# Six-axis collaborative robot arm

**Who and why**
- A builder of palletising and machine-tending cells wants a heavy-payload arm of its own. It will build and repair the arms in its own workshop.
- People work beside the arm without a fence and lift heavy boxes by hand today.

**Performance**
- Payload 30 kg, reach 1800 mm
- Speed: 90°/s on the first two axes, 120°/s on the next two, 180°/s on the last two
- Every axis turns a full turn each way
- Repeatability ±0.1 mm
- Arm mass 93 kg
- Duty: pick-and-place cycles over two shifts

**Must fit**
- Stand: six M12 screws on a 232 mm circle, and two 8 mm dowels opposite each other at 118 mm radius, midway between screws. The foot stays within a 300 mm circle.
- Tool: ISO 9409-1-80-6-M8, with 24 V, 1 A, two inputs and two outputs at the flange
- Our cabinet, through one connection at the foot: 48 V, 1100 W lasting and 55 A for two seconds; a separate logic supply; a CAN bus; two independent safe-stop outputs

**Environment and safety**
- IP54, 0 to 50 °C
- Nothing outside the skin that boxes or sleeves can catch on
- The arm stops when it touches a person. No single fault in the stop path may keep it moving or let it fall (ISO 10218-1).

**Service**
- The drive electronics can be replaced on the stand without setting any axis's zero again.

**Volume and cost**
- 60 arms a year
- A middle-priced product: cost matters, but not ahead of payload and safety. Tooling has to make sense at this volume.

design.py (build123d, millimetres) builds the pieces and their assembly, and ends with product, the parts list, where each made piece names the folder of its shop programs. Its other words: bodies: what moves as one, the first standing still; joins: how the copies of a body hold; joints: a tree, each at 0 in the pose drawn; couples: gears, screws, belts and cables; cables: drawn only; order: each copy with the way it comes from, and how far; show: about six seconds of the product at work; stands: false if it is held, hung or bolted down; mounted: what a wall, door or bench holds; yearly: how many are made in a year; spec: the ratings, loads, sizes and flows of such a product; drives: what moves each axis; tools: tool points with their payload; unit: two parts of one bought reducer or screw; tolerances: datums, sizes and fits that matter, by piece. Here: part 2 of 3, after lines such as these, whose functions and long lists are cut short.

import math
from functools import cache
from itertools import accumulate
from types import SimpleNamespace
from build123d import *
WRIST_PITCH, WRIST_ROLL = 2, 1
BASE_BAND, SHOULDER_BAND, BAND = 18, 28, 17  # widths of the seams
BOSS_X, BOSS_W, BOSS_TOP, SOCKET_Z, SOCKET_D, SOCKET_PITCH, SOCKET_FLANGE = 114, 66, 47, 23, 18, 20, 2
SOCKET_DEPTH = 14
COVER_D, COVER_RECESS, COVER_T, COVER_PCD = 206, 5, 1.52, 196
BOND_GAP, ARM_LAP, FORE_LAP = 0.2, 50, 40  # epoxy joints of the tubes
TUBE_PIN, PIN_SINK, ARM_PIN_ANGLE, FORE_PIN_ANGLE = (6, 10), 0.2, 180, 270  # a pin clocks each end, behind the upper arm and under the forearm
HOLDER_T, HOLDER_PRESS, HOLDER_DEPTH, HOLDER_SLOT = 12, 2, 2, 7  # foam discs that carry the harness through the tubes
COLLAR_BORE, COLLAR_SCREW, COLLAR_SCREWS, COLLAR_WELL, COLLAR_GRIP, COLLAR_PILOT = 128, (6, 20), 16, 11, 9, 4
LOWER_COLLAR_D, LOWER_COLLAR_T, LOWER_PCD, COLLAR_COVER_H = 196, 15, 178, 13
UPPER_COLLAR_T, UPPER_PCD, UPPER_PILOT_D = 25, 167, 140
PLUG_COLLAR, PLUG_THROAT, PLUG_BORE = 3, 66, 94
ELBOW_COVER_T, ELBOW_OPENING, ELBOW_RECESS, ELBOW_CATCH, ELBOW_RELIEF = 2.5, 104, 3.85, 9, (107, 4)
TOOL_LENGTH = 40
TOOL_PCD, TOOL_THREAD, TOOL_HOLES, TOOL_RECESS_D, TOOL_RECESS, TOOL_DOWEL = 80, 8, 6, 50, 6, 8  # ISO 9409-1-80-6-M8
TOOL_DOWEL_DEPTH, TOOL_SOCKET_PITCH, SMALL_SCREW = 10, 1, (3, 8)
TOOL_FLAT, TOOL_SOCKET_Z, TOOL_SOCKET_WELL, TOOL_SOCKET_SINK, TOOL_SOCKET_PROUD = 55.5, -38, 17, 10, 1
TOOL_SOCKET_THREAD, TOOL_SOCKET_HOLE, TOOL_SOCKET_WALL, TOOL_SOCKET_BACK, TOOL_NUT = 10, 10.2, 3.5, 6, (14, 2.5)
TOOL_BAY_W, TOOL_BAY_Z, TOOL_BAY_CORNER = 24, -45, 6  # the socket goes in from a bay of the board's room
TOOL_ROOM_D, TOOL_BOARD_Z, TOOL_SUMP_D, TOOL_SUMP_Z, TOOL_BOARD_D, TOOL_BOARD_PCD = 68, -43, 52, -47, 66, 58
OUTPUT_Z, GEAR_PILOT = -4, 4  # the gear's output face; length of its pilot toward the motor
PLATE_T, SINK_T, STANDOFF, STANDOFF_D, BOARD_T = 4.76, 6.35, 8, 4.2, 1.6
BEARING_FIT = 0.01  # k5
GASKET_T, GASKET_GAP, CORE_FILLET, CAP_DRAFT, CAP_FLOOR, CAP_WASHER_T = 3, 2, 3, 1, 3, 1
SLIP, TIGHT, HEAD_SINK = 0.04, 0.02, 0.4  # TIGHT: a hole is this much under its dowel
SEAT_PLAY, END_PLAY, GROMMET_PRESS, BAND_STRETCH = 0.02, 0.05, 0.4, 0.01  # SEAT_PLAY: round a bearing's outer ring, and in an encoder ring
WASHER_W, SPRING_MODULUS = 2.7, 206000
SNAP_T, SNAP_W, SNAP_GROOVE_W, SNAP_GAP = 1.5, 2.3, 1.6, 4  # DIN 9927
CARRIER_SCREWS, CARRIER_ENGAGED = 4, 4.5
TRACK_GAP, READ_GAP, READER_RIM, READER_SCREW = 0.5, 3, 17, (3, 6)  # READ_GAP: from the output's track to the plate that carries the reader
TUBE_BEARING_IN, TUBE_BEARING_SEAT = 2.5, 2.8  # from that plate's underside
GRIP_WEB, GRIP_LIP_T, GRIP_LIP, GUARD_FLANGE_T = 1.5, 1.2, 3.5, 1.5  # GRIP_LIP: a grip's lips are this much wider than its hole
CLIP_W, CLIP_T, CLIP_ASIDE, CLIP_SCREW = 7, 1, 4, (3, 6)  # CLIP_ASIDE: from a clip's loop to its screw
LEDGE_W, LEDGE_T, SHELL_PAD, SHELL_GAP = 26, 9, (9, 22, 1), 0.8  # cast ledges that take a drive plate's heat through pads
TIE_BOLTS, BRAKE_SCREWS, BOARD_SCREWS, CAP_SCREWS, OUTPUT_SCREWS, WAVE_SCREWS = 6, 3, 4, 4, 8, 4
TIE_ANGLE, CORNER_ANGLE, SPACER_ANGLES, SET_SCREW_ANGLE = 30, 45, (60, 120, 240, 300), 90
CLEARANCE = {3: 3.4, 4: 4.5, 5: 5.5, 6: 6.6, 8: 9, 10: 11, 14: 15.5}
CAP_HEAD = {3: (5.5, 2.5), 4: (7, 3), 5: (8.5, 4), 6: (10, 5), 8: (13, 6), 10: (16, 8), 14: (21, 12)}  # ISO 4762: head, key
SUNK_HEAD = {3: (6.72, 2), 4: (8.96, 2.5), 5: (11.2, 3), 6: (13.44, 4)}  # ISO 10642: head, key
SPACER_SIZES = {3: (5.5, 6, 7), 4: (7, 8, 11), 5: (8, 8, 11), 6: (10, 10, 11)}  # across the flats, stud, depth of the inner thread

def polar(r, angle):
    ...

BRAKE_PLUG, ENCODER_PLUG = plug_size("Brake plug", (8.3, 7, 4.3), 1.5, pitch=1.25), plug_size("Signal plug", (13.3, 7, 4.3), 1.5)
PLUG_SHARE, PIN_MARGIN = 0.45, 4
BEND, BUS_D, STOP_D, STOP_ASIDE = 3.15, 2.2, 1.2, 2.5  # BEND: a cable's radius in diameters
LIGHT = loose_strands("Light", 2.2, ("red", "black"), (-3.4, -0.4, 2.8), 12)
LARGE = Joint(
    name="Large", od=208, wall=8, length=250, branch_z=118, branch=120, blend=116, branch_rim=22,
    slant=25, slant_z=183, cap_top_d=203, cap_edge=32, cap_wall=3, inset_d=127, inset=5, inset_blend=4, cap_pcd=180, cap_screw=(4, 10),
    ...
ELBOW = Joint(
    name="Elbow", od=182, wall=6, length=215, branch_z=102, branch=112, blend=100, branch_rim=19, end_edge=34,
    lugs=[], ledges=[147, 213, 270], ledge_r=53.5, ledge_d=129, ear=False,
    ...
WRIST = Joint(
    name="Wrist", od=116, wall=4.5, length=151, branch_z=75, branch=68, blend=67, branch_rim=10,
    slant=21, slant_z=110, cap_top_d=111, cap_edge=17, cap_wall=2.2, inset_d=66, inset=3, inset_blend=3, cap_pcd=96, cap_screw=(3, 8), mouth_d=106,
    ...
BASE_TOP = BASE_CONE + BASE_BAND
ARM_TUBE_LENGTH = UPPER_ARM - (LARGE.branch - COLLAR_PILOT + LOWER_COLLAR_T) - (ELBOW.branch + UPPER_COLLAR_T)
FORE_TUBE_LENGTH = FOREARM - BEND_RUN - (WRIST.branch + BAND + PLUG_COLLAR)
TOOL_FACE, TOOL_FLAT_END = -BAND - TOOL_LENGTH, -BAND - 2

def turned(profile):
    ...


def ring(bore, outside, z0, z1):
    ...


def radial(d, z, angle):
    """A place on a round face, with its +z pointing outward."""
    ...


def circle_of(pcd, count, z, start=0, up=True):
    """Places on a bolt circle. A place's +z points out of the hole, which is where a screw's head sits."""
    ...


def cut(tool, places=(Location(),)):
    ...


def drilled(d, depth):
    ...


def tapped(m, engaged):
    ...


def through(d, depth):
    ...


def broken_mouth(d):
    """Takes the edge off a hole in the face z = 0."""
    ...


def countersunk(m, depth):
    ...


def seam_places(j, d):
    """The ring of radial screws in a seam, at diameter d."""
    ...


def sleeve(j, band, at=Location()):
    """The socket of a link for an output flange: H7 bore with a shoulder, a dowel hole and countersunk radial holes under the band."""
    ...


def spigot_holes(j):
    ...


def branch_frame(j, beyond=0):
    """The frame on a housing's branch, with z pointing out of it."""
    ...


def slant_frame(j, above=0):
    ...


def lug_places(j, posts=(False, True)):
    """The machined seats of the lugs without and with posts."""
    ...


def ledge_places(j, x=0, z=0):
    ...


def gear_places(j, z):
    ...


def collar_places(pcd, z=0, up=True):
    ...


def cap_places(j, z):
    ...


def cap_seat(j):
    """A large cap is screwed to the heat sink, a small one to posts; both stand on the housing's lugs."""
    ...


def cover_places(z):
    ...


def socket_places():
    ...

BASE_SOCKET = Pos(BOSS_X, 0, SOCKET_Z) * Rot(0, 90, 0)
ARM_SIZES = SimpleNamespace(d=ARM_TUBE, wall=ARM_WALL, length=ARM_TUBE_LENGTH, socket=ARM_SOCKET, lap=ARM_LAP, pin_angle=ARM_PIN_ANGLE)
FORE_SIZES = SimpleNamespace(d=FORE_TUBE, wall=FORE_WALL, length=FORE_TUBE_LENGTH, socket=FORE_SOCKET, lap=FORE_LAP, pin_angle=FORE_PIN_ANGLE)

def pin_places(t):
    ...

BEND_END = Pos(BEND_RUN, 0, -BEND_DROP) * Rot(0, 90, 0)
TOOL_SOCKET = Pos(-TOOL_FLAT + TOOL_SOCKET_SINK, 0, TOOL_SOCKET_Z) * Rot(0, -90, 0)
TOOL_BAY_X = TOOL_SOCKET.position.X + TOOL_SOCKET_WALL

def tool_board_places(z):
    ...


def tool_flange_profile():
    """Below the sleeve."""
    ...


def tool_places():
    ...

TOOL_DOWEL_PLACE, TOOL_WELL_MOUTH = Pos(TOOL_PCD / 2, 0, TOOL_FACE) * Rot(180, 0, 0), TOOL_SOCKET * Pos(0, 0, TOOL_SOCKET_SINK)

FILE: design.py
def make_tool_flange():
    with BuildPart() as part:
        add(turned(tool_flange_profile()))
        with Locations((-TOOL_FLAT, 0, TOOL_FLAT_END)):
            Box(10, WRIST.od, TOOL_LENGTH, align=(Align.MAX, Align.CENTER, Align.MAX), mode=Mode.SUBTRACT)
        sleeve(WRIST, BAND)
        cut(tapped(TOOL_THREAD, 1.5 * TOOL_THREAD), tool_places())
        cut(drilled(TOOL_DOWEL, TOOL_DOWEL_DEPTH), [TOOL_DOWEL_PLACE])
        cut(tapped(SMALL_SCREW[0], SMALL_SCREW[1] - BOARD_T), tool_board_places(TOOL_BOARD_Z))
        cut(ring(0, TOOL_SOCKET_WELL, 0, TOOL_SOCKET_SINK + 1), [TOOL_SOCKET])
        cut(through(TOOL_SOCKET_HOLE, TOOL_SOCKET_WALL), [TOOL_SOCKET])
        for d, places in ((TOOL_THREAD, tool_places()), (TOOL_DOWEL, [TOOL_DOWEL_PLACE]), (TOOL_SOCKET_WELL, [TOOL_WELL_MOUTH])):
            cut(broken_mouth(d), places)
        with BuildSketch(Plane.XY.offset(TOOL_BAY_Z)), Locations((TOOL_BAY_X, 0)):
            RectangleRounded(TOOL_ROOM_D / 2, TOOL_BAY_W, TOOL_BAY_CORNER, align=(Align.MIN, Align.CENTER))
        extrude(amount=-TOOL_BAY_Z, mode=Mode.SUBTRACT)
    return part.part


# ---------------------------------------------------------------- the made parts of a drive cartridge
def output_flange_profile(j):
    """The cable guard's flange is shut in between its counterbore and the gear."""
    land, spigot, recess, top = j.lip_seal[0], j.spigot_d - SLIP, j.gear_body + 3, j.lip_seal[2] + 2
    bore, counterbore, floor = j.guard[1], j.guard[2] + 0.5, OUTPUT_Z - GUARD_FLANGE_T - 0.1
    return [(bore, j.web_z, 0.3), (j.web_d, j.web_z), (j.web_d, -j.spigot, 0.5), (spigot, -j.spigot, 0.5), (spigot, -1, 0.3), (land, -1), (land, top, 1),
            (recess, top, 0.3), (recess, -1), (j.output_d, -1, 0.3), (j.output_d, OUTPUT_Z), (counterbore, OUTPUT_Z, 0.3), (counterbore, floor), (bore, floor, 0.3)]


def output_places(j, z):
    return circle_of(j.output_pcd, OUTPUT_SCREWS, z, 0, up=False)


def make_output_flange(j):
    with BuildPart() as part:
        add(turned(output_flange_profile(j)))
        cut(through(CLEARANCE[j.output_screw[0]], OUTPUT_Z - j.web_z), output_places(j, j.web_z))
        spigot_holes(j)
    return part.part


def tube_steps(j):
    """Diameter, start and end of the tube's ground steps: the seal's land, the encoder ring's seat and the bearing's. Ring and bearing each stop on a shoulder."""
    ring_z, bearing_z = j.track_z - j.track_h, j.tube_end - j.tube_bearing[2]
    return [(j.tube_seal[0], j.shaft_end - j.tube_seal[2] - 3, ring_z), (j.ring_seat, ring_z, bearing_z), (j.tube_d + BEARING_FIT, bearing_z, j.tube_end)]


def cable_tube_profile(j):
    """Its waist is thin enough to follow the output bearing's tilt with under 200 N on its own bearing."""
    (stock, wall), seat, waist = j.tube, j.tube_d - SLIP, j.tube_d + 1
    bore, ((land, land_z, ring_z), (ring_seat, _, bearing_z), (bearing, _, _)) = round(stock - 2 * wall, 2), tube_steps(j)
    return [(bore, OUTPUT_Z, 0.3), (seat, OUTPUT_Z, 0.4), (seat, j.boss_end), (waist, j.boss_end), (waist, land_z - 4), (land, land_z), (land, ring_z, 0.2),
            (ring_seat, ring_z), (ring_seat, bearing_z, 0.2), (bearing, bearing_z), (bearing, j.tube_end, 0.4), (bore, j.tube_end, 0.3)]


def make_cable_tube(j):
    with BuildPart() as part:
        add(turned(cable_tube_profile(j)))
        with Locations((0, j.tube_flat, j.track_z - j.track_h)):  # the flat that clocks the encoder ring
            Box(j.ring_seat, 5, 2 * j.track_h, align=(Align.CENTER, Align.MIN, Align.MIN), mode=Mode.SUBTRACT)
    return part.part


def motor_housing_profile(j):
    """The front bearing goes in from the gear's side, against a lip."""
    seat, winding_room, bearing = j.stator_d + 0.06, j.stator_d - 3.5, j.front_bearing[1] + SEAT_PLAY
    lip, floor = j.front_bearing[1] - 4, j.bearing_end + END_PLAY
    return [(j.carrier_d, j.wall_z, 0.5), (j.pilot_d, j.wall_z), (j.pilot_d, j.gear_end, 0.5), (j.motor_d, j.gear_end, 0.3), (j.motor_d, j.motor_end, 0.3),
            (seat, j.motor_end, 0.5), (seat, j.stack_z), (winding_room, j.stack_z), (winding_room, j.winding_z - 1), (lip, j.winding_z - 1, 0.3), (lip, floor),
            (bearing, floor), (bearing, j.bearing_z, 0.5), (j.carrier_d, j.bearing_z)]


def carrier_places(j, z):
    return circle_of(j.carrier_pcd, CARRIER_SCREWS, z, 0, up=False)


def seal_carrier_profile(j):
    """Holds the shaft seal, and shuts the front bearing's outer ring in. It is set on flange sealant."""
    seal, pilot = j.shaft_seal[1], j.carrier_d - SLIP
    return [(seal, j.seal_z, 0.5), (seal + 5, j.seal_z, 0.3), (seal + 5, j.carrier_z), (pilot, j.carrier_z, 0.3), (pilot, j.bearing_z, 0.5),
            (seal - 2, j.bearing_z, 0.3), (seal - 2, j.seal_end), (seal, j.seal_end)]


def make_seal_carrier(j):
    with BuildPart() as part:
        add(turned(seal_carrier_profile(j)))
        cut(through(CLEARANCE[j.carrier_screw[0]], j.bearing_z - j.carrier_z), carrier_places(j, j.carrier_z))
    return part.part


def tie_places(j, z):
    return circle_of(j.tie_pcd, TIE_BOLTS, z, TIE_ANGLE)


def make_motor_housing(j):
    with BuildPart() as part:
        add(turned(motor_housing_profile(j)))
        cut(through(CLEARANCE[j.tie_bolt[0]], j.motor_end - j.gear_end), tie_places(j, j.motor_end))
        cut(tapped(j.carrier_screw[0], CARRIER_ENGAGED), carrier_places(j, j.bearing_z))
    return part.part


def motor_shaft_profile(j):
    """The seal's land is smaller than the front bearing's seat and its snap ring, which pass over it without touching."""
    front, rear, rotor, land = j.front_bearing[0] + BEARING_FIT, j.rear_bearing[0] + BEARING_FIT, j.rotor_bore - SLIP, j.shaft_seal[0]
    collar_d, (_, seal, seal_t), tail = j.front_bearing[0] + 3.5, j.tube_seal, j.tail_d - SLIP
    return [(j.shaft_bore, j.shaft_z), (land, j.shaft_z, 0.5), (land, j.seal_end), (front, j.seal_end, 0.5), (front, j.bearing_end),
            (collar_d, j.bearing_end), (collar_d, j.stack_z), (rotor, j.stack_z),
            (rotor, j.rear_z, 0.3), (rear, j.rear_z), (rear, j.rear_end - 0.6), (j.hub_d - 0.1, j.rear_end), (j.hub_d - 0.1, j.brake_end + TRACK_GAP, 0.3),
            (tail, j.brake_end + TRACK_GAP), (tail, j.shaft_end, 0.3), (seal, j.shaft_end, 0.5), (seal, j.shaft_end - seal_t), (j.shaft_bore, j.shaft_end - seal_t)]


def wave_places(j, z):
    return circle_of(j.wave_pcd, WAVE_SCREWS, z, 45, up=False)


def wave_engaged(j):
    return j.wave_screw[1] - (j.shaft_z - j.wave_z)


def snap_groove_z(j):
    return j.bearing_z - (SNAP_T + SNAP_GROOVE_W) / 2


def make_motor_shaft(j):
    with BuildPart() as part:
        add(turned(motor_shaft_profile(j)))
        cut(ring(j.snap_groove, j.front_bearing[1], snap_groove_z(j), snap_groove_z(j) + SNAP_GROOVE_W))
        with Locations(*[(0, s * (j.hub_flats / 2 - 0.05 + 5), j.rear_end + 1) for s in (1, -1)]):  # flats for the brake disc
            Box(j.hub_d, 10, j.brake_t + 10, align=(Align.CENTER, Align.CENTER, Align.MIN), mode=Mode.SUBTRACT)
        cut(tapped(j.wave_screw[0], wave_engaged(j)), wave_places(j, j.shaft_z))
    return part.part


def rear_plate_profile(j):
    pilot, bearing = j.stator_d + 0.06 - SLIP, j.rear_bearing[1] + SEAT_PLAY  # the outer ring slides, pushed by the wave washer
    floor, lip = j.rear_z + j.rear_bearing[2] + j.spring_gap, j.rear_bearing[1] - 6
    return [(bearing, j.rear_z, 0.5), (pilot, j.rear_z, 0.5), (pilot, j.motor_end), (j.motor_d, j.motor_end, 0.3), (j.motor_d, j.rear_end, 0.3),
            (lip, j.rear_end, 0.3), (lip, floor), (bearing, floor)]


def spacer_places(j, z):
    return [Pos(*polar(j.spacer_pcd / 2, angle), z) for angle in SPACER_ANGLES]


def board_places(b, z):
    return circle_of(b.pcd, BOARD_SCREWS, z, CORNER_ANGLE)


def brake_places(j, z):
    return circle_of(j.brake_pcd, BRAKE_SCREWS, z, 0)


def lead_places(j):
    """Where the three phase wires, and last the winding sensor's lead, pass the rear plate."""
    phases = [Pos(-j.lead_r, k * max(j.phase_wire + 2.4, j.board.plugs["motor"][0].pitch), j.rear_end) for k in (1, 0, -1)]
    return [*phases, Rot(0, 0, -j.board.lead_angle) * Pos(j.lead_r, -BRAKE_PLUG.pitch, j.rear_end)]


def clip_aside(wires):
    return wires.loop / 2 + CLIP_ASIDE


def clip_hole(j, above=0):
    """The radial hole in the rear plate's rim, so far round that the clip's loop lies in front of the branch."""
    wires = j.board.branch_wires
    angle = 90 - round(math.degrees(math.atan2(clip_aside(wires), (j.motor_d + wires.loop) / 2)))
    return radial(j.motor_d + 2 * above, (j.motor_end + j.rear_end) / 2, angle)


def clip_on(seat, wires):
    """The middle of the loop of a clip that is screwed to `seat`; the loop lies toward the seat's -x."""
    return seat * Pos(-clip_aside(wires), 0, wires.loop / 2) * Rot(-90, 0, 0)


def clip_place(j):
    return clip_on(clip_hole(j) * Rot(0, 0, -90), j.board.branch_wires)


def make_rear_plate(j):
    with BuildPart() as part:
        add(turned(rear_plate_profile(j)))
        cut(through(CLEARANCE[j.tie_bolt[0]], j.rear_t), tie_places(j, j.rear_end))
        cut(through(j.plate_screw[0], j.rear_t), spacer_places(j, j.rear_end))
        cut(through(j.brake_screw[0], j.rear_t), brake_places(j, j.rear_end))
        cut(through(j.phase_wire + 1, j.rear_t), lead_places(j))
        cut(tapped(CLIP_SCREW[0], CLIP_SCREW[1] - CLIP_T), [clip_hole(j)])
    return part.part


def reader_places(j, z, up=False):
    return circle_of(j.track_d + 9, 2, z, CORNER_ANGLE, up)


def plug_places(b):
    """Each plug of a drive board, and the place of its wire face in the board's frame."""
    signal = {use: (plug, *polar(b.signal_r, side * b.lead_angle), side * b.lead_angle) for use, plug, side in (("brake", BRAKE_PLUG, -1), ("encoder", ENCODER_PLUG, 1))}
    return {use: (plug, Pos(x, y, BOARD_T) * Rot(0, 0, angle)) for use, (plug, x, y, angle) in {**b.plugs, **signal}.items()}


def pin_rows(b):
    """The sockets whose pins pass the board, and the middle of each row."""
    return {use: (plug, at * Pos(-plug.row, 0, -BOARD_T)) for use, (plug, at) in plug_places(b).items() if plug.pins}


def notched_disc(d, bore, notches=()):
    with BuildSketch(mode=Mode.PRIVATE) as disc:
        Circle(d / 2)
        if bore:
            Circle(bore / 2, mode=Mode.SUBTRACT)
        for angle, r, width in notches:
            with PolarLocations(r + d / 4, 1, angle):
                RectangleRounded(d / 2, width, 2, mode=Mode.SUBTRACT)
    return disc.sketch


def grip_hole(j, more=0):
    """Its two flats keep the cable grip from turning."""
    d, flats = (size + more for size in j.grip)
    with BuildSketch(mode=Mode.PRIVATE) as hole:
        Circle(d / 2)
        Rectangle(2 * d, flats, mode=Mode.INTERSECT)
    return hole.sketch


def drive_outline(j, d, notches):
    """A plate under a drive board, with windows for the sockets' pins; a window that would leave a thin rim runs out."""
    with BuildSketch(mode=Mode.PRIVATE) as outline:
        add(notched_disc(d, 0, notches))
        add(grip_hole(j), mode=Mode.SUBTRACT)
        for plug, at in pin_rows(j.board).values():
            behind = PIN_MARGIN if at.position.length + PIN_MARGIN + SINK_T < d / 2 or not plug.tabs else d / 4
            with Locations(at * Pos(plug.tabs + PIN_MARGIN, 0)):
                RectangleRounded(behind + plug.tabs + PIN_MARGIN, plug.size[0] + PIN_MARGIN, 2, align=(Align.MAX, Align.CENTER), mode=Mode.SUBTRACT)
        if j.ear:
            with PolarLocations(j.ledge_r + SHELL_PAD[0] + 0.5, 1, j.ledges[0]):
                RectangleRounded(2 * SHELL_PAD[0], LEDGE_W, 2, align=(Align.MAX, Align.CENTER))
    return outline.sketch


def plate_blank(j):
    with BuildPart() as part:
        extrude(notched_disc(j.plate_d, j.tube_bearing[1] - 2) if j.sink_d else drive_outline(j, j.plate_d, j.plate_notches), j.plate_t)
    return part.part


def grip_room(j):
    """Diameter and depth of the room for the grip's lower lip, in a plate that carries reader and board."""
    return j.grip[0] + GRIP_LIP + 0.5, j.plate_t - GRIP_WEB


def make_reader_plate(j):
    """Carries the encoder reader and the cable tube's bearing, which centres the two on each other. Countersunk screws of its own hold and place it,
    so that the joint keeps its zero when cap or board come off. Without a heat sink it carries the board too, and gives the bridge's heat to the
    housing's ledges: with both sets of pads, 1 K/W at the elbow (11 W) and 2.5 K/W at a wrist (5 W)."""
    with BuildPart() as part:
        add(plate_blank(j))
        cut(ring(0, j.tube_bearing[1] + SEAT_PLAY, -1, TUBE_BEARING_SEAT))
        cut(through(READER_SCREW[0], j.plate_t), reader_places(j, 0))
        cut(countersunk(j.plate_screw[0], j.plate_t), spacer_places(j, j.plate_t))
        if not j.sink_d:
            cut(ring(0, grip_room(j)[0], -1, grip_room(j)[1]))
            cut(through(STANDOFF_D, j.plate_t), board_places(j.board, j.plate_t))
    return part.part


def sink_places(j, z):
    return [Pos(at.position.X, at.position.Y, z) for at in lug_places(j)]


def sink_blank(j):
    with BuildPart() as part:
        extrude(drive_outline(j, j.sink_d, j.sink_notches), SINK_T)
    return part.part


def make_heat_sink(j):
    """Takes the bridge's 25 W through three pads, and gives it to the housing's two bare lugs, on paste: 0.9 K/W in all. It carries board and cap, and touches nothing of the cartridge."""
    with BuildPart() as part:
        add(sink_blank(j))
        cut(through(CLEARANCE[j.lug_m], SINK_T), sink_places(j, SINK_T))
        cut(through(STANDOFF_D, SINK_T), board_places(j.board, SINK_T))
        cut(through(j.cap_screw[0], SINK_T), cap_places(j, SINK_T))
    return part.part


def make_drive_board(b):
    with BuildPart() as part:
        with BuildSketch() as outline:
            add(notched_disc(b.d, b.hole, b.notches))
            with PolarLocations(b.pcd / 2, BOARD_SCREWS, CORNER_ANGLE):
                Circle(3.2 / 2, mode=Mode.SUBTRACT)
            for plug, at in pin_rows(b).values():
                with Locations(at), GridLocations(0, plug.pitch, 1, plug.pins):
                    Circle(plug.drill / 2, mode=Mode.SUBTRACT)
        extrude(outline.sketch, BOARD_T)
    return part.part


def make_tool_board():
    with BuildPart() as part:
        with BuildSketch():
            Circle(TOOL_BOARD_D / 2)
            with PolarLocations(TOOL_BOARD_PCD / 2, 3):
                Circle(3.2 / 2, mode=Mode.SUBTRACT)
        extrude(amount=BOARD_T)
    return part.part


# ---------------------------------------------------------------- bought parts
def roller_track(j, gap):
    """The line between the rings of the output bearing. A roller circle that is wider than the output's hub lies in a rim round the flexspline's floor."""
    (circle, middle, half), hub = j.rollers, j.output_d - 0.02 + gap
    d, start, end = circle - 0.02 + gap, middle - half - 3, middle + half + 3
    groove = [(d, middle - half - gap / 5), (d + 2 * half + gap / 2.5, middle), (d, middle + half + gap / 5)]
    if circle == j.output_d:
        return [*groove, (d, j.race_end)]
    return [(hub, start - 3 * gap), (d, start - 3 * gap), *groove, (d, end + 3 * gap), (j.spline_d + 4, end + 3 * gap)]


def make_bearing_outer_ring(j):
    flange_z, d, body, track = j.gear_seat - j.gear_flange, j.gear_d - SLIP, j.gear_body, roller_track(j, 0.2)
    room = [(j.spline_d + 4, j.race_end)] * (j.rollers[0] == j.output_d)
    with BuildPart() as part:
        add(turned([(j.output_d + 0.18, 0), (body, 0, 0.5), (body, flange_z), (d, flange_z, 0.5), (d, j.gear_seat, 0.6), (j.spline_d + 4, j.gear_seat), *room, *track[::-1]]))
        cut(through(CLEARANCE[j.gear_screw[0]], j.gear_flange), gear_places(j, flange_z))
    return part.part


def output_engaged(j):
    return j.output_screw[1] - (OUTPUT_Z - j.web_z)


def make_bearing_inner_ring(j):
    room = [(j.spline_d + 4, j.race_end)] * (j.rollers[0] != j.output_d)
    with BuildPart() as part:
        add(turned([(j.tube_d, OUTPUT_Z), (j.output_d - 0.02, OUTPUT_Z, 0.6), *roller_track(j, 0), *room, (j.tube_d, j.race_end)]))
        cut(tapped(j.output_screw[0], output_engaged(j)), output_places(j, OUTPUT_Z))
    return part.part


def make_flexspline(j):
    boss, floor, rim = 0.63 * j.spline_d, j.race_end + 1.5, j.gear_end - 1
    return turned([(j.tube_d, j.race_end), (boss, j.race_end), (boss, floor), (j.spline_d, floor, 1), (j.spline_d, rim), (j.spline_d - 2, rim),
                   (j.spline_d - 2, floor + 1, 0.5), (boss, floor + 1), (boss, j.boss_end), (j.tube_d, j.boss_end, 0.25)])


def oring_size(j):
    """Bore and cord of the O-ring on the gear's pilot."""
    return j.pilot_d - 2.4, 1.5


def make_circular_spline(j):
    pilot, (groove, _), z = j.pilot_d - 0.02, oring_size(j), j.gear_end + 1
    with BuildPart() as part:
        add(turned([(j.spline_d + 0.3, j.gear_seat), (j.gear_body, j.gear_seat), (j.gear_body, j.gear_end, 0.3), (pilot, j.gear_end), (pilot, z), (groove, z),
                    (groove, z + 2), (pilot, z + 2), (pilot, j.wall_z - 0.2), (j.spline_d + 0.3, j.wall_z - 0.2)]))
        cut(through(j.tie_bolt[0], j.gear_end - j.gear_seat - 0.5), tie_places(j, j.gear_end))
    return part.part


def make_oring(j):
    bore, cord = oring_size(j)
    with BuildPart() as part:
        Torus((bore + cord) / 2, cord / 2)
    return part.part


def make_wave_generator(j):
    """The cam with its flexible ball bearing. A recess centres it on the shaft's nose."""
    z, d, recess = j.wave_z, j.spline_d - 2.3, j.shaft_seal[0] + SEAT_PLAY
    with BuildPart() as part:
        add(turned([(j.shaft_bore, z), (0.74 * d, z), (0.74 * d, z + 2), (0.93 * d, z + 2), (0.93 * d, z), (d, z, 0.5), (d, j.wave_end),
                    (recess, j.wave_end, 0.3), (recess, j.shaft_z), (j.shaft_bore, j.shaft_z)]))
        cut(through(CLEARANCE[j.wave_screw[0]], j.wave), wave_places(j, z))
    return part.part


def make_stator(j):
    bore, coil_in, coil_out, z0, z1 = j.gap_d + 1, j.gap_d + 4, j.stator_d - 5, j.stack_z, j.stack_z + j.stack
    return turned([(bore, z0), (coil_in, z0), (coil_in, j.winding_z, 1), (coil_out, j.winding_z, 1), (coil_out, z0), (j.stator_d, z0), (j.stator_d, z1),
                   (coil_out, z1), (coil_out, j.winding_end, 0.5), (coil_in, j.winding_end, 1), (coil_in, z1), (bore, z1)])


def make_rotor(j):
    return ring(j.rotor_bore, j.gap_d, j.stack_z, j.stack_z + j.stack)


def make_bearing_ring(size, outer):
    """One ring of a deep groove ball bearing; the balls are drawn as a ridge on the inner one."""
    bore, outside, width = size
    split_d, ridge = bore + 0.34 * (outside - bore) + 0.1 * outer, 0.4 * (outside - bore)
    face = outside if outer else bore
    return turned([(face, 0, 0.3), (split_d, 0), (split_d, 0.25 * width - 0.02 * outer), (split_d + ridge, 0.4 * width - 0.02 * outer),
                   (split_d + ridge, 0.6 * width + 0.02 * outer), (split_d, 0.75 * width + 0.02 * outer), (split_d, width), (face, width, 0.3)])


def make_lip_seal(size):
    """Its back is at z = 0; its open side and its lip, which face the grease, point to +z."""
    shaft, outside, width = size
    case, heel = outside - 0.3 * (outside - shaft), shaft + 0.2 * (outside - shaft)
    return turned([(heel, 0), (outside, 0), (outside, width, 0.3), (case, width), (case, 0.3 * width), (heel + 1.6, 0.3 * width),
                   (heel + 1.2, 0.9 * width), (shaft + 0.8, 0.9 * width), (shaft - 0.2, 0.7 * width)])


def washer_rims(j):
    outside = j.rear_bearing[1] - 0.6
    return outside - 2 * WASHER_W, outside


def washer_force(j):
    """The bearings' preload in N: five for each millimetre of their bore."""
    (strip, waves, squeeze), (bore, outside) = j.washer, washer_rims(j)
    return 5 * round(SPRING_MODULUS * WASHER_W * strip**3 * waves**4 * squeeze / (2.4 * (bore + WASHER_W)**3) * outside / bore / 5)


def make_wave_washer(j):
    """Its crests are drawn 0.1 into the bearing and the plate that they press apart."""
    strip, waves, _ = j.washer
    middle, steps = (j.spring_gap - strip) / 2, 8 * waves
    height = lambda k: middle + (middle + 0.1) * math.cos(2 * math.pi * waves * k / steps)
    rims = [Edge.make_spline([(*polar(d / 2, 360 * k / steps), height(k)) for k in range(steps)], periodic=True) for d in washer_rims(j)]
    with BuildPart() as part:
        add(Solid.extrude(Face.make_surface_from_curves(*rims), (0, 0, strip)))
    return part.part


def make_snap_ring(j):
    with BuildPart() as part:
        add(ring(j.snap_groove, j.snap_groove + 2 * SNAP_W, j.bearing_z - SNAP_T, j.bearing_z))
        with Locations((j.snap_groove / 2, 0, j.bearing_z)):
            Box(4 * SNAP_W, SNAP_GAP, 4 * SNAP_T, mode=Mode.SUBTRACT)
    return part.part


def make_cap_washer(j):
    return ring(j.cap_screw[0] + 0.1, 2 * j.cap_screw[0], 0, CAP_WASHER_T)


def brake_disc_size(j):
    """Diameter, distance from the rear plate and thickness."""
    return j.brake_pcd - 2 * j.brake_screw[0] - 1, j.brake_t / 6, j.brake_t / 6


def make_brake_body(j):
    """Counter plate, armature and coil; the springs inside clamp the disc when the coil is off."""
    (disc_d, z, t), bore = brake_disc_size(j), j.hub_d + 7
    with BuildPart() as part:
        add(turned([(bore, 0), (j.brake_d, 0), (j.brake_d, j.brake_t, 0.5), (bore, j.brake_t), (bore, z + t + 0.15), (disc_d + 1, z + t + 0.15),
                    (disc_d + 1, z - 0.15), (bore, z - 0.15)]))
        cut(through(CLEARANCE[j.brake_screw[0]], j.brake_t), brake_places(j, j.brake_t))
    return part.part


def make_brake_disc(j):
    (disc_d, z, t), hub = brake_disc_size(j), j.hub_d + 5
    with BuildPart() as part:
        add(turned([(0, 1.5), (hub, 1.5), (hub, z), (disc_d, z), (disc_d, z + t), (hub, z + t), (hub, 0.7 * j.brake_t), (0, 0.7 * j.brake_t)]))
        with BuildSketch() as bore:
            Circle(j.hub_d / 2)
            Rectangle(j.hub_d, j.hub_flats, mode=Mode.INTERSECT)
        extrude(bore.sketch, j.brake_t, mode=Mode.SUBTRACT)
    return part.part


def track_sizes(j, output):
    """Bore, outside and lower face of an encoder ring."""
    return (j.ring_seat + SEAT_PLAY, j.output_track_d, j.track_z - j.track_h) if output else (j.tail_d, j.track_d, j.shaft_end - j.track_h)


def set_screw_place(j, output, d=0):
    """A ring's set screw, with its tip on the tube's flat or on the shaft; or its hole at the diameter d."""
    shaft = 2 * j.tube_flat if output else j.tail_d - SLIP
    return radial(d or shaft + 2 * j.set_screw[1], track_sizes(j, output)[2] + j.track_h / 2, SET_SCREW_ANGLE)


def set_screw_thread(j, output):
    bore, outside, _ = track_sizes(j, output)
    return (outside - (2 * j.tube_flat + SEAT_PLAY if output else bore)) / 2


def make_encoder_ring(j, output):
    """The output's ring has a D-shaped bore, for the tube's flat."""
    bore, outside, z = track_sizes(j, output)
    with BuildPart() as part:
        add(ring(bore, outside, z, z + j.track_h))
        if output:
            with Locations((0, j.tube_flat + SEAT_PLAY / 2, z)):
                Box(bore, 2, j.track_h, align=(Align.CENTER, Align.MIN, Align.MIN))
        cut(turned([(0, z), (bore + 0.4, z), (bore - 2, z + 1.2), (0, z + 1.2)]))
        cut(through(j.set_screw[0], set_screw_thread(j, output)), [set_screw_place(j, output, outside)])
    return part.part


def make_encoder_reader(j):
    """Board that is centred on the tube's bearing. Each track has two heads on opposite sides, whose mean is free of run-out."""
    z, bore, gap = j.plate_z - BOARD_T, j.tube_bearing[1] + SLIP, READ_GAP - BOARD_T - TRACK_GAP
    with BuildPart() as part:
        add(ring(bore, j.track_d + READER_RIM, z, j.plate_z))
        for inner, outer, height in ((bore, j.output_track_d, gap), (j.output_track_d + 1, j.track_d, gap + TRACK_GAP + j.track_h)):
            with Locations((0, 0, z)), PolarLocations((inner + outer) / 4, 2):
                Box(3, 6, height, align=(Align.CENTER, Align.CENTER, Align.MAX))
        cut(through(CLEARANCE[READER_SCREW[0]], BOARD_T), reader_places(j, z))
    return part.part


def make_cable_grip(j):
    """Holds the strands fast at the board's end of the shaft. Its groove sits in the plate, whose top is at z = 0; its holes are drawn as they are stretched."""
    lip, web = j.grip[0] + GRIP_LIP, j.grip_web
    with BuildPart() as part:
        extrude(grip_hole(j, GROMMET_PRESS), -web)
        add(turned([(0, 0), (lip, 0), (lip, GRIP_LIP_T, 0.4), (0, GRIP_LIP_T)]))
        add(turned([(0, -web), (lip, -web), (lip, -web - GRIP_LIP_T, 0.6), (0, -web - GRIP_LIP_T)]))
        for s in j.board.shaft_wires.strands:
            cut(through(s.d, web + 2 * GRIP_LIP_T), [Pos(s.x, s.y, GRIP_LIP_T)])
    return part.part


def make_cable_guard(j):
    """Its bore is narrower than the tube's, so that the strands, which are free in it, touch no metal edge."""
    bore, outside, flange = j.guard
    top, neck = OUTPUT_Z - 0.1, OUTPUT_Z - 0.1 - GUARD_FLANGE_T
    with BuildPart() as part:
        add(turned([(bore, j.web_z - 0.5), (outside + 0.1, j.web_z - 0.5), (outside + 0.1, neck), (flange, neck), (flange, top), (bore, top)]))
        fillet(part.edges().filter_by(GeomType.CIRCLE).group_by(SortBy.RADIUS)[0], 0.8)
    return part.part


def make_clip(wires):
    """A P-clip about z, with its seat toward +y and its screw toward +x. Its cushion is drawn as it closes round the strands."""
    r, aside = wires.loop / 2, clip_aside(wires)
    with BuildPart() as part:
        with BuildSketch():
            Circle(r)
            with Locations((0, r)):
                Rectangle(aside + CLIP_W / 2, CLIP_T, align=(Align.MIN, Align.MAX))
            for s in wires.strands:
                with Locations((s.x, s.y)):
                    Circle(s.d / 2, mode=Mode.SUBTRACT)
        extrude(amount=CLIP_W / 2, both=True)
        cut(through(CLEARANCE[CLIP_SCREW[0]], CLIP_T), [Pos(aside, r, 0) * Rot(-90, 0, 0)])
    return part.part


def make_gap_filler(j):
    """Takes the heat of winding and brake from the motor housing straight into the casting's ring: 0.05 K/W, and 0.09 at a wrist."""
    return ring(j.motor_d, j.shoulder_bore, j.gear_end + 0.3, j.ring_end)


def make_lead_bush(j):
    hole = j.phase_wire + 1 + GROMMET_PRESS
    return turned([(j.phase_wire + 0.2, -j.rear_t), (hole, -j.rear_t, 0.2), (hole, 0), (hole + 0.7, 0), (hole + 0.7, 0.8), (j.phase_wire + 0.2, 0.8)])

def make_spacer(m, length):
    flats, stud, depth = SPACER_SIZES[m]
    with BuildPart() as part:
        with BuildSketch():
            RegularPolygon(flats / 2, 6, major_radius=False)
        extrude(amount=length)
        add(ring(0, m, -stud, 0))
        cut(ring(0, m, length - depth, length))
    return part.part


def make_standoff():
    return ring(SMALL_SCREW[0], STANDOFF_D, 0, STANDOFF)


def make_thermal_pad(size):
    with BuildPart() as part:
        Box(*size, align=(Align.CENTER, Align.CENTER, Align.MIN))
    return part.part


def make_plug(plug):
    """A keyed plug in its socket on the board. The wires leave at x = 0, and the socket lies toward -x, or under the plug if that stands upright."""
    (width, length, height), corner = plug.size, (Align.MAX, Align.CENTER, Align.MIN)
    with BuildPart() as part:
        if height > length:
            Box(length, width, (1 - PLUG_SHARE) * height, align=corner)
            Box(length - 1, width - 1, height, align=corner)
        else:
            Box(length, width - 2, 0.85 * height, align=corner)
            with Locations((-PLUG_SHARE * length, 0, 0)):
                Box((1 - PLUG_SHARE) * length, width, height, align=corner)
    return part.part


def make_base_socket():
    with BuildPart() as part:
        with BuildSketch():
            RectangleRounded(SOCKET_PITCH + 7, SOCKET_PITCH + 7, 3)
            with GridLocations(SOCKET_PITCH, SOCKET_PITCH, 2, 2):
                Circle(CLEARANCE[3] / 2, mode=Mode.SUBTRACT)
        extrude(amount=SOCKET_FLANGE)
        add(ring(0, SOCKET_D - 0.4, -SOCKET_DEPTH, 0))
        add(ring(0, SOCKET_D + 1, SOCKET_FLANGE, 5))
        cut(ring(0, SOCKET_D - 2, -6, 5))
        for r, count, start, pin in ((3.6, 2, 0, 3.6), (5.2, 2, 75, 1), (5.2, 2, 105, 1), (2.4, 1, 90, 1)):
            with Locations((0, 0, -6)), PolarLocations(r, count, start):
                Cylinder(pin / 2, 8, align=(Align.CENTER, Align.CENTER, Align.MIN))
    return part.part


def make_tool_socket():
    """Goes in from behind with its lead and plug on; its collar seals on the bay's wall."""
    m, wall, thread_end = TOOL_SOCKET_THREAD, -TOOL_SOCKET_WALL, 2 * TOOL_NUT[1]
    back, nose = wall - TOOL_SOCKET_BACK, TOOL_SOCKET_SINK + TOOL_SOCKET_PROUD
    with BuildPart() as part:
        add(turned([(0, back), (9, back), (9, wall - 2), (12, wall - 2), (12, wall), (m, wall), (m, thread_end, 0.4), (9, thread_end), (9, nose, 0.4),
                    (7, nose), (7, nose - 2), (0, nose - 2)]))
        with Locations((0, 0, nose - 2)), PolarLocations(2.2, 7):
            Cylinder(0.4, 6, mode=Mode.SUBTRACT)
        with Locations((0, 0, nose - 2)):
            Cylinder(0.4, 6, mode=Mode.SUBTRACT)
    return part.part


def make_tool_socket_nut():
    d, t = TOOL_NUT
    with BuildPart() as part:
        add(turned([(TOOL_SOCKET_THREAD, 0), (d, 0), (d, t, 0.3), (TOOL_SOCKET_THREAD, t)]))
        with Locations((0, 0, t)):
            Box(2 * d, 1.5, 2, mode=Mode.SUBTRACT)
    return part.part


def screw(profile, key, top, depth):
    with BuildPart() as part:
        add(turned(profile))
        with BuildSketch(Plane.XY.offset(top)):
            RegularPolygon(key / 2, 6, major_radius=False)
        extrude(amount=-depth, mode=Mode.SUBTRACT)
    return part.part


@cache
def make_cap_screw(m, length):
    head, key = CAP_HEAD[m]
    return screw([(0, -length), (m, -length, min(0.12 * m, 0.6)), (m, 0), (head, 0), (head, m, m / 10), (0, m)], key, m, 0.55 * m)


@cache
def make_countersunk_screw(m, length):
    head, key = SUNK_HEAD[m]
    return screw([(0, -length), (m, -length, m / 10), (m, (m - head) / 2), (head, 0), (0, 0)], key, 0, 0.4 * m)


@cache
def make_button_screw():
    return screw([(0, -8), (3, -8, 0.36), (3, 0), (5.7, 0), (5.7, 0.25), (4.9, 0.95), (2.6, 1.65), (0, 1.65)], 2, 1.65, 1)


@cache
def make_set_screw(m, length):
    return screw([(0, -length), (m, -length, 0.12 * m), (m, 0), (0, 0)], m / 2, 0, 0.78 * m)


def make_dowel(d, length):
    return turned([(0, 0), (d, 0, d / 10), (d, length, d / 10), (0, length)])


WRIST_LINK = branch_frame(WRIST, BAND)
OUT1 = Pos(0, 0, BASE_TOP)
AXIS1 = OUT1 * Rot(0, 0, 180)
OUT2 = AXIS1 * branch_frame(LARGE, SHOULDER_BAND)
AXIS2 = OUT2 * Rot(0, 0, 180)
LOWER_COLLAR = AXIS2 * branch_frame(LARGE, -COLLAR_PILOT)
ARM = LOWER_COLLAR * Pos(0, 0, LOWER_COLLAR_T)
UPPER_COLLAR = ARM * Pos(0, 0, ARM_TUBE_LENGTH + UPPER_COLLAR_T) * Rot(0, 180, 0)
AXIS3 = UPPER_COLLAR * branch_frame(ELBOW).inverse()
OUT3 = AXIS3 * Rot(0, 0, 180)
FORE = OUT3 * BEND_END
FORE_PLUG = FORE * Pos(0, 0, FORE_TUBE_LENGTH + PLUG_COLLAR) * Rot(0, 180, 0) * Rot(0, 0, -90)
AXIS4 = FORE_PLUG * WRIST_LINK.inverse()
OUT4 = AXIS4 * Rot(0, 0, 180 - WRIST_PITCH)
AXIS5 = OUT4 * WRIST_LINK.inverse()
OUT5 = AXIS5 * Rot(0, 0, 90 + WRIST_ROLL)
AXIS6 = OUT5 * WRIST_LINK.inverse()
OUT6 = AXIS6
INLET = Plane((BOSS_X - SOCKET_DEPTH, 0, SOCKET_Z), (0, 1, 0), (-1, 0, 0)).location
LOWER_HOLDER = LOWER_COLLAR * Pos(0, 0, LOWER_COLLAR_T + ARM_LAP - HOLDER_DEPTH - HOLDER_T)
UPPER_HOLDER = UPPER_COLLAR * Pos(0, 0, UPPER_COLLAR_T + ARM_LAP - HOLDER_DEPTH - HOLDER_T)
FORE_HOLDER = FORE_PLUG * Pos(0, 0, PLUG_COLLAR + FORE_LAP - HOLDER_DEPTH - HOLDER_T) * Rot(0, 0, -90)

LINKS = ["foot", "turret", "upper arm", "forearm", "first wrist link", "second wrist link", "tool end"]
# fixed: the link of the housing; output: the link of the output flange. Axes 1 and 2 turn their housings about a standing output.
AXES = [SimpleNamespace(name=name, size=size, frame=frame, out=out, housing=piece, speed=speed, on=LINKS[k], moves=LINKS[k + 1],
                        fixed=LINKS[k + (k < 2)], output=LINKS[k + (k >= 2)], rotor=f"{name} rotor")
        for k, (name, size, frame, out, piece, speed) in enumerate([
            ("base", LARGE, AXIS1, OUT1, "Base housing", 90), ("shoulder", LARGE, AXIS2, OUT2, "Shoulder housing", 90),
            ("elbow", ELBOW, AXIS3, OUT3, "Elbow housing", 120), ("wrist 1", WRIST, AXIS4, OUT4, "Wrist housing", 120),
            ("wrist 2", WRIST, AXIS5, OUT5, "Wrist housing", 180), ("wrist 3", WRIST, AXIS6, OUT6, "Wrist housing", 180)])]


def point(frame, x=0, y=0, z=0):
    return (frame * Pos(x, y, z)).position


def way(frame, x=0, y=0, z=1):
    return point(frame, x, y, z) - frame.position


def listed(vector):
    return [round(v, 6) + 0.0 for v in vector]


# On the tool board: the wire faces of its two plugs, and the harness's clip, which lies under the first screw.
TOOL_PLUGS = {"harness": Rot(0, 0, -45) * Pos(20.5, 0, BOARD_T) * Rot(0, 0, 90), "tool": Pos(-17, 12, BOARD_T)}
TOOL_CLIP = clip_on(tool_board_places(TOOL_BOARD_Z + BOARD_T)[0], LIGHT)

# ---------------------------------------------------------------- where each copy goes, in the order of assembly
PLACES, BODIES, JOINS, ORDER = {}, {name: [] for name in LINKS + [a.rotor for a in AXES]}, [], []


def place(piece, body, frame, places=(Location(),)):
    """Notes copies of a piece on a body, and gives their names."""
    names = []
    for at in places:
        PLACES.setdefault(piece, []).append(frame * at)
        names.append(f"{piece}-{len(PLACES[piece])}")
    BODIES[body] += names
    return names


def put(names, frame=None, side=1, travel=60, to=None, by=None):
    """A step: the copies come along the frame's z from that side, and are joined `to` another copy `by` press, glue or solder."""
    JOINS.extend([name, to[0], by] for name in names if to)
    return {"put": names, "from": listed(way(frame, z=side)), "travel": travel} if frame is not None else {"put": names}


def group(name, steps):
    ORDER.append({"group": name, "steps": steps})
    return [f"@{name}"]


def stretched(names, over):
    JOINS.append([names[0], over[0], "press"])
    return {"put": names, "in_place": "opened"}


def build_joint(a):
    """Builds one joint on the bench, up to its open cap end."""
    j, b, frame, reach = a.size, a.size.board, a.frame, a.size.length + 40
    fixed = lambda piece, places=(Location(),), prefix=f"{j.name} ": place(prefix + piece, a.fixed, frame, places)
    rotor = lambda piece, places=(Location(),): place(f"{j.name} {piece}", a.rotor, frame, places)
    output = lambda piece, places=(Location(),), on=a.out: place(f"{j.name} {piece}", a.output, on, places)
    rear = lambda names, travel=reach, **join: put(names, frame, 1, travel, **join)
    front = lambda names, travel=reach, **join: put(names, frame, -1, travel, **join)
    at = lambda z: [Pos(0, 0, z)]
    facing_gear = lambda z: [Pos(0, 0, z) * Rot(180, 0, 0)]

    shaft, magnets, motor_housing, stator = rotor("motor shaft"), rotor("motor rotor"), fixed("motor housing"), fixed("motor stator")
    front_in, front_out = rotor("front bearing inner ring", at(j.bearing_z)), fixed("front bearing outer ring", at(j.bearing_z))
    rear_in, rear_out = rotor("rear bearing inner ring", at(j.rear_z)), fixed("rear bearing outer ring", at(j.rear_z))
    rear_plate, wave, seal_carrier = fixed("rear plate"), rotor("wave generator"), fixed("seal carrier")
    JOINS.extend([inner[0], shaft[0], "press"] for inner in (front_in, rear_in))
    # The front bearing takes the wave generator's thrust both ways: its inner ring lies between collar and snap ring, its outer ring between lip and
    # seal carrier. Each bearing is pressed by its inner ring, with the shaft's other end on the press's table. A foil centres the rotor as it goes in.
    # Two seals keep the gear's grease from motor, brake and encoders: one round the shaft, and one in it, on the cable tube.
    armature = group(f"{a.name} shaft", [put(shaft), front(front_in + front_out, 40), {"put": rotor("snap ring"), "in_place": "opened"}])
    sealing = group(f"{a.name} seal carrier", [put(seal_carrier), front(fixed("shaft seal", facing_gear(j.seal_end)), 20, to=seal_carrier, by="press")])
    motor = group(f"{a.name} motor", [
        put(motor_housing), rear(stator, to=motor_housing, by="glue"), front(armature), front(sealing, 40), front(fixed("carrier screw", carrier_places(j, j.carrier_z)), 40),
        rear(magnets, to=shaft, by="glue"), rear(rear_in + rear_out), rear(rotor("tube seal", facing_gear(j.shaft_end)), to=shaft, by="press"),
        rear(fixed("wave washer", at(j.rear_z + j.rear_bearing[2]))), rear(rear_plate), rear(fixed("lead bush", lead_places(j)), to=rear_plate, by="press"),
        front(wave), front(rotor("wave generator screw", wave_places(j, j.wave_z)))])

    plate, board = fixed("encoder plate" if j.sink_d else "drive plate", at(j.plate_z)), fixed("drive board", at(j.board_z))
    drive_plate = fixed("drive plate", at(j.drive_z)) if j.sink_d else plate
    mounts = [front(fixed("Clinch standoff", board_places(b, j.drive_z), ""), 30, to=drive_plate, by="press"),
              rear(fixed("thermal pad", [Pos(x, y, j.drive_end) * Rot(0, 0, angle) for x, y, angle in b.bridges]), 30, to=drive_plate, by="glue"),
              stretched(fixed("cable grip", at(j.drive_end)), drive_plate)]
    if j.ledges:
        shell_pads = fixed("Shell pad", ledge_places(j, SHELL_PAD[0] / 2, SHELL_GAP - SHELL_PAD[2]), "")
        mounts.append((front if j.ear else rear)(shell_pads, 30, to=drive_plate, by="glue"))
    carrier = group(f"{a.name} encoder plate", [
        put(plate), *([] if j.sink_d else mounts), front(fixed("encoder reader"), 30), front(fixed("Reader screw", reader_places(j, j.plate_z - BOARD_T), ""), 30)])
    plate_on = [rear(carrier), rear(fixed("plate screw", spacer_places(j, j.plate_z + j.plate_t - HEAD_SINK)))]
    plugs = [name for plug, socket in plug_places(b).values() for name in fixed(plug.piece, [Pos(0, 0, j.board_z) * socket], "")]
    drive = group(f"{a.name} drive board", [put(board), rear(plugs, 30, to=board, by="solder")])

    inner, flexspline, spline, tube = output("output bearing inner ring"), output("flexspline"), fixed("circular spline"), output("cable tube")
    seat = at(j.tube_end - j.tube_bearing[2])
    tube_in, tube_out, motor_screw, output_screw = output("tube bearing inner ring", seat), fixed("tube bearing outer ring", seat), set_screw_place(j, False), set_screw_place(j, True)
    JOINS.append([tube_in[0], tube[0], "press"])
    # Nothing behind the brake is bonded: plate, tube bearing and encoder rings come off for its service.
    cartridge = group(f"{a.name} cartridge", [
        put(fixed("output bearing outer ring") + inner + flexspline + spline), rear(tube, to=inner, by="glue"),
        rear(fixed("gear O-ring", at(j.gear_end + 2))), rear(motor), rear(fixed("tie bolt", tie_places(j, j.rear_end))),
        rear(fixed("brake", at(j.rear_end)) + rotor("brake disc", at(j.rear_end))), rear(fixed("brake screw", brake_places(j, j.brake_end))),
        rear(rotor("motor encoder ring")), put(rotor("ring screw", [motor_screw]), frame * motor_screw, 1, 60),
        rear(output("output encoder ring")), put(output("ring screw", [output_screw]), a.out * output_screw, 1, 60),
        rear(tube_in + tube_out), rear(fixed("spacer", spacer_places(j, j.rear_end))), *([] if j.ear else plate_on)])

    a.shell, a.flange = place(a.housing, a.fixed, frame), output("output flange")
    a.motor, a.gearing = stator + magnets, wave + flexspline
    posts = [rear(fixed(f"post {post}", [seat])) for seat, (_, post) in zip(lug_places(j), j.lugs) if post]
    sink = [rear(group(f"{a.name} heat sink", [put(drive_plate), *mounts])), rear(fixed("drive plate screw", sink_places(j, cap_seat(j))))] if j.sink_d else []
    filler, clip_screw = fixed("gap filler"), clip_hole(j, CLIP_T)
    JOINS.append([filler[0], a.shell[0], "glue"])
    flange = group(f"{a.name} output flange", [put(a.flange), rear(output("cable guard"), 30, to=a.flange, by="press")])
    # The clip goes on through the branch, round the strands that come from the neighbouring joint.
    clip = [put(fixed(f"{b.branch_wires.name} harness clip", [clip_place(j)], ""), frame * clip_screw, 1, 80), put(fixed("Clip screw", [clip_screw], ""), frame * clip_screw, 1, 80)]
    return group(f"{a.name} joint", [
        put(a.shell), front(cartridge), front(fixed("gear screw", gear_places(j, j.gear_seat - j.gear_flange)), 100),
        front(fixed("output seal", at(0.5)), 40, to=a.shell, by="press"), front(flange, 60), front(output("output screw", output_places(j, j.web_z)), 60),
        front(output("dowel", [Pos(j.dowel_r, 0, -j.spigot - j.dowel[1] / 2)]), 30, to=a.flange, by="press"),
        {"put": filler, "in_place": "poured"}, *clip, *(plate_on if j.ear else []), *posts, *sink,
        rear(drive), rear(fixed("Board screw", board_places(b, j.board_z + BOARD_T), ""))])


def seam(j, body, frame, band, link):
    """The radial screws of a seam, one by one, and the band over them."""
    screws = [frame * at * Pos(0, 0, -HEAD_SINK) for at in seam_places(j, j.sleeve_d)]
    return [*(put(place(f"{j.name} seam screw", body, at), at, 1, 30) for at in screws), stretched(place(band, body, frame), link)]


def screwed_collar(collar, frame, pcd, shell, holder):
    """A collar goes on its housing before the tube is there, so that a straight driver reaches its screws."""
    dowel = place("Large dowel", "upper arm", frame * Pos(pcd / 2, 0, -LARGE.dowel[1] / 2))
    return [put(dowel, frame, 1, 20, shell, "press"), put(collar, frame), put(place("Collar screw", "upper arm", frame, collar_places(pcd, COLLAR_GRIP)), frame, 1, 90),
            put(place("Upper arm harness holder", "upper arm", holder), frame, 1, 30, collar, "press")]


def tube_pin(body, frame, t, end, spigot):
    at = frame * pin_places(t)[end]
    return put(place("Tube pin", body, at * Pos(0, 0, -PIN_SINK - TUBE_PIN[1])), at, 1, 20, spigot, "press")


def close(a):
    j, frame = a.size, a.frame
    if j is ELBOW:
        return [put(place("Elbow gasket", a.fixed, frame * Pos(0, 0, j.length - ELBOW_RECESS)), frame, 1, 20, a.shell, "glue"),
                put(place("Elbow cover", a.fixed, frame * Pos(0, 0, j.length)), frame, 1, 30, a.shell, "snap")]
    well_floor = cap_seat(j) + CAP_FLOOR
    return [put(place(f"{j.name} cap gasket", a.fixed, frame * slant_frame(j)), frame, 1, 150, a.shell, "glue"),
            put(place(f"{j.name} cap", a.fixed, frame), frame, 1, 130),
            put(place(f"{j.name} cap washer", a.fixed, frame, cap_places(j, well_floor)), frame, 1, 60),
            put(place(f"{j.name} cap screw", a.fixed, frame, cap_places(j, well_floor + CAP_WASHER_T)), frame, 1, 60)]


def build_arm():
    joints = [build_joint(a) for a in AXES]
    socket, floor = BASE_SOCKET, Location()
    base = place("Base", "foot", floor)
    foot = group("foot", [
        put(base), put(place("Base socket", "foot", socket), socket, 1, 40),
        put(place("Button screw", "foot", floor, [at * Pos(0, 0, SOCKET_FLANGE) for at in socket_places()]), socket, 1, 30),
        put(place("Base cover", "foot", Pos(0, 0, COVER_RECESS - COVER_T)), floor, -1, 20),
        put(place("Button screw", "foot", floor, cover_places(COVER_RECESS - COVER_T)), floor, -1, 30)])
    arm_tube, lower, upper = place("Upper arm tube", "upper arm", ARM), place("Lower collar", "upper arm", LOWER_COLLAR), place("Upper collar", "upper arm", UPPER_COLLAR)
    bend, tube, plug = place("Forearm bend", "forearm", OUT3), place("Forearm tube", "forearm", FORE), place("Forearm plug", "forearm", FORE_PLUG)
    plugged = group("forearm plug", [
        put(plug), put(place("Forearm harness holder", "forearm", FORE_HOLDER), FORE_PLUG, 1, 30, plug, "press"),
        put(place("Wrist dowel", "forearm", FORE_PLUG * Pos(WRIST.dowel_r, 0, -WRIST.spigot - WRIST.dowel[1] / 2)), FORE, 1, 20, plug, "press")])
    forearm = group("forearm", [
        put(bend), put(tube, FORE, 1, 60, bend, "glue"), tube_pin("forearm", FORE, FORE_SIZES, 0, bend), put(plugged, FORE), tube_pin("forearm", FORE, FORE_SIZES, 1, plug)])
    JOINS.extend([[plug[0], tube[0], "glue"], [upper[0], arm_tube[0], "glue"]])
    board_at = OUT6 * Pos(0, 0, TOOL_BOARD_Z)
    flange, board = place("Tool flange", "tool end", OUT6), place("Tool board", "tool end", board_at)
    plugs = place("Tool plug", "tool end", board_at * TOOL_PLUGS["harness"]) + place("Signal plug", "tool end", board_at * TOOL_PLUGS["tool"])
    tool_board = group("tool board", [put(board), put(plugs, OUT6, 1, 30, board, "solder")])
    # The socket's lead is plugged in before the board goes down; the harness, with the flange held a hand's breadth from the wrist.
    clipped, *plain = tool_board_places(TOOL_BOARD_Z + BOARD_T)
    tool = group("tool flange", [
        put(flange), {"put": place("Tool socket", "tool end", OUT6 * TOOL_SOCKET), "path": [listed(way(OUT6, 20, 0, 0)), listed(way(OUT6, z=60))]},
        put(place("Tool socket nut", "tool end", OUT6 * TOOL_SOCKET), OUT6 * TOOL_SOCKET, 1, 30), put(tool_board, OUT6, 1, 60),
        put(place("Light harness clip", "tool end", OUT6 * TOOL_CLIP), OUT6, 1, 60), put(place("Board screw", "tool end", OUT6, [clipped * Pos(0, 0, CLIP_T), *plain]), OUT6, 1, 60)])
    elbow = group("elbow with collar", [put(joints[2]), *screwed_collar(upper, UPPER_COLLAR, UPPER_PCD, AXES[2].shell, UPPER_HOLDER)])
    ORDER.extend([
        put(foot), put(joints[0], OUT1), *seam(LARGE, "foot", OUT1, "Base band", base),
        put(joints[1], OUT2), *seam(LARGE, "turret", OUT2, "Shoulder band", AXES[0].shell),
        *screwed_collar(lower, LOWER_COLLAR, LOWER_PCD, AXES[1].shell, LOWER_HOLDER),
        put(arm_tube, ARM, 1, 80, lower, "glue"), tube_pin("upper arm", ARM, ARM_SIZES, 0, lower),
        stretched(place("Collar cover", "upper arm", LOWER_COLLAR * Pos(0, 0, COLLAR_PILOT)), arm_tube),
        put(elbow, ARM, 1, 80), tube_pin("upper arm", ARM, ARM_SIZES, 1, upper),
        put(forearm, OUT3, -1), *seam(ELBOW, "forearm", OUT3, "Elbow band", bend),
        put(joints[3], FORE_PLUG, -1), *seam(WRIST, "forearm", FORE_PLUG, "Wrist band", AXES[3].shell),
        put(joints[4], OUT4, -1), *seam(WRIST, "first wrist link", OUT4, "Wrist band", AXES[4].shell),
        put(joints[5], OUT5, -1), *seam(WRIST, "second wrist link", OUT5, "Wrist band", AXES[5].shell),
        put(tool, OUT6, -1), *seam(WRIST, "tool end", OUT6, "Wrist band", flange),
        *(step for a in AXES for step in close(a))])


build_arm()


def copies(piece, shape):
    return [at * shape for at in PLACES[piece]]


# ---------------------------------------------------------------- cables
def cable(d, colour, nodes):
    """A cable through nodes (body, point, direction). One without a direction is an end, or a corner between straight runs, rounded to a little over three diameters."""
    through_points = []
    for k, (body, p, along) in enumerate(nodes):
        near = [q for _, q, _ in nodes[max(k - 1, 0):k + 2]]
        u, *onward = [(b - a).normalized() for a, b in zip(near, near[1:])]
        if along is None and onward:
            run = max(BEND * d * math.tan(math.radians(u.get_angle(onward[0])) / 2), 2)
            stations = [(p - u * run, u), (p + onward[0] * run, onward[0])]
            through_points += [(body, q, w) for q, w in stations if (q - through_points[-1][1]).length > 1]
        else:
            through_points = [was for was in through_points if (was[1] - p).length > 1] + [(body, p, u if along is None else along)]
    return {"d": d, "finish": f"{colour} plastic", "through": [[body, listed(p), listed(w)] for body, p, w in through_points]}


def corners(body, frame, points):
    return [(body, point(frame, *p), None) for p in points]


# A leg of the harness is a list of nodes for each of its strands. A station is a frame: the strands pass it along -z, with their row along x.
def rows(body, stations, wires, hand=1):
    return [[(body, point(at, s.x, hand * s.y), way(at, z=-1)) for at in stations] for s in wires.strands]


def joined(*legs):
    return [sum(strands, []) for strands in zip(*legs)]


def back(leg):
    return [[(body, p, None if along is None else -along) for body, p, along in nodes[::-1]] for nodes in leg]


def harness(wires, *legs):
    return [cable(s.d, s.colour, nodes) for s, nodes in zip(wires.strands, joined(*legs))]


def steps_of(angle):
    count = math.ceil(abs(angle) / 30)
    return [angle * k / count for k in range(1, count + 1)]


def bent(at, r, angle):
    """The stations of a bend toward -y."""
    return [at * Pos(0, -r, 0) * Rot(-step, 0, 0) * Pos(0, r, 0) for step in steps_of(angle)]


def curled(at, r, angle):
    """The stations of a bend in the plane of the row: toward +x, or with a negative radius toward -x."""
    return [at * Pos(r, 0, 0) * Rot(0, -math.copysign(step, r), 0) * Pos(-r, 0, 0) for step in steps_of(angle)]


def lowered(stations, drop):
    """Eases a level run of stations along their +y."""
    runs = [0, *accumulate((b.position - a.position).length for a, b in zip(stations, stations[1:]))]
    wave = math.pi / runs[-1]
    return [at * Pos(0, drop * (1 - math.cos(wave * run)) / 2, 0) * Rot(math.degrees(math.atan(drop * wave * math.sin(wave * run) / 2)), 0, 0) for at, run in zip(stations, runs)]


def wire_ends(j, use):
    """Where the wires leave a plug, in the joint's frame. A control plug has the bus on its three middle pins, and a stop wire at each end."""
    plug, at = plug_places(j.board)[use]
    pins = [(plug.pins - 1) / 2 - k for k in range(plug.pins)] or (0, -2, 2)
    return [point(Pos(0, 0, j.board_z) * at, 0, pin * plug.pitch, plug.wire_z) for pin in pins]


def arch(r, end, foot):
    """Points and directions from a plug up and over, to come down upright into the grip at `foot`."""
    inward, up = Vector(foot.X - end.X, foot.Y - end.Y).normalized(), Vector(0, 0, 1)
    crest = foot + (up - inward) * r
    climb = (crest - end).normalized()
    return [(end, inward), ((end + crest) / 2, climb * 2 * climb.dot(inward) - inward), (crest, inward), (foot, -up)]


def shaft_leg(a):
    """From the board's inner plugs through the grip and the hollow shaft."""
    j, wires, ends = a.size, a.size.board.shaft_wires, wire_ends(a.size, "shaft") + wire_ends(a.size, "shaft_control")
    arches = [[(a.fixed, point(a.frame, *p), way(a.frame, *along)) for p, along in arch(BEND * max(s.d, BUS_D), end, Vector(s.x, s.y, j.drive_end))]
              for s, end in zip(wires.strands, ends)]
    return joined(arches, rows(a.fixed, [a.frame * Pos(0, 0, j.plate_z)], wires), rows(a.output, [a.frame * Pos(0, 0, j.web_z)], wires))


def coil_start(a, r, z, sense):
    """Beyond the output the strands bend out of the axis and swing onto a circle. Gives the stations, and the angle that they have turned through."""
    bend = a.size.board.shaft_wires.bend
    start, swing_r = a.frame * Pos(0, 0, z + bend), (r**2 - bend**2) / (2 * r)
    outward, swing = bent(start, bend, 90), 180 - math.degrees(math.atan2(bend, swing_r))
    return [start, *outward, *curled(outward[-1], sense * swing_r, swing)], swing


def coil(a, anchor, sense):
    """A loose coil that takes up the twist with the strands in the shaft, and lets a joint be drawn off far enough to thread them.
    It goes round, clockwise if `sense` is -1, until half a turn more brings it under itself and in line with the station `anchor`."""
    (r, z), heading = a.size.coil, way(a.frame.inverse() * anchor, z=-1)
    stations, swing = coil_start(a, r, z, sense)
    stations += curled(stations[-1], sense * r, (sense * math.degrees(math.atan2(heading.X, -heading.Y)) - swing - 180) % 360)
    dive = lowered([*stations[-3:], *curled(stations[-1], sense * r / 2, 60)], z - (a.frame.inverse() * anchor).position.Z)
    return rows(a.output, stations[:-3] + dive + curled(dive[-1], sense * r / 2, 120), a.size.board.shaft_wires)


def clip_ends(clip):
    return [clip * Pos(0, 0, side * CLIP_W / 2) for side in (1, -1)]


def branch_leg(a, hand=1):
    """From the clip beside the motor up to the board's outer plugs."""
    j, wires, clip, strands = a.size, a.size.board.branch_wires, clip_place(a.size), []
    ends = [(end, j.board.rise[use]) for use in ("branch", "branch_control") for end in wire_ends(j, use)]
    for s, (end, y) in zip(wires.strands, ends):
        low, high = point(clip, s.x, hand * s.y, -CLIP_W / 2 - 0.6 * wires.bend), Vector(end.X, y, j.plate_z - 4)
        round_bus = [low + (high - low) * 0.25 + Vector(0.9 * (end.X - ends[2][0].X), 0, 0)] if s.y else []
        strands.append(corners(a.fixed, a.frame, [low, *round_bus, high, (end.X, y, end.Z), end]))
    return joined(rows(a.fixed, clip_ends(a.frame * clip), wires, hand), strands)
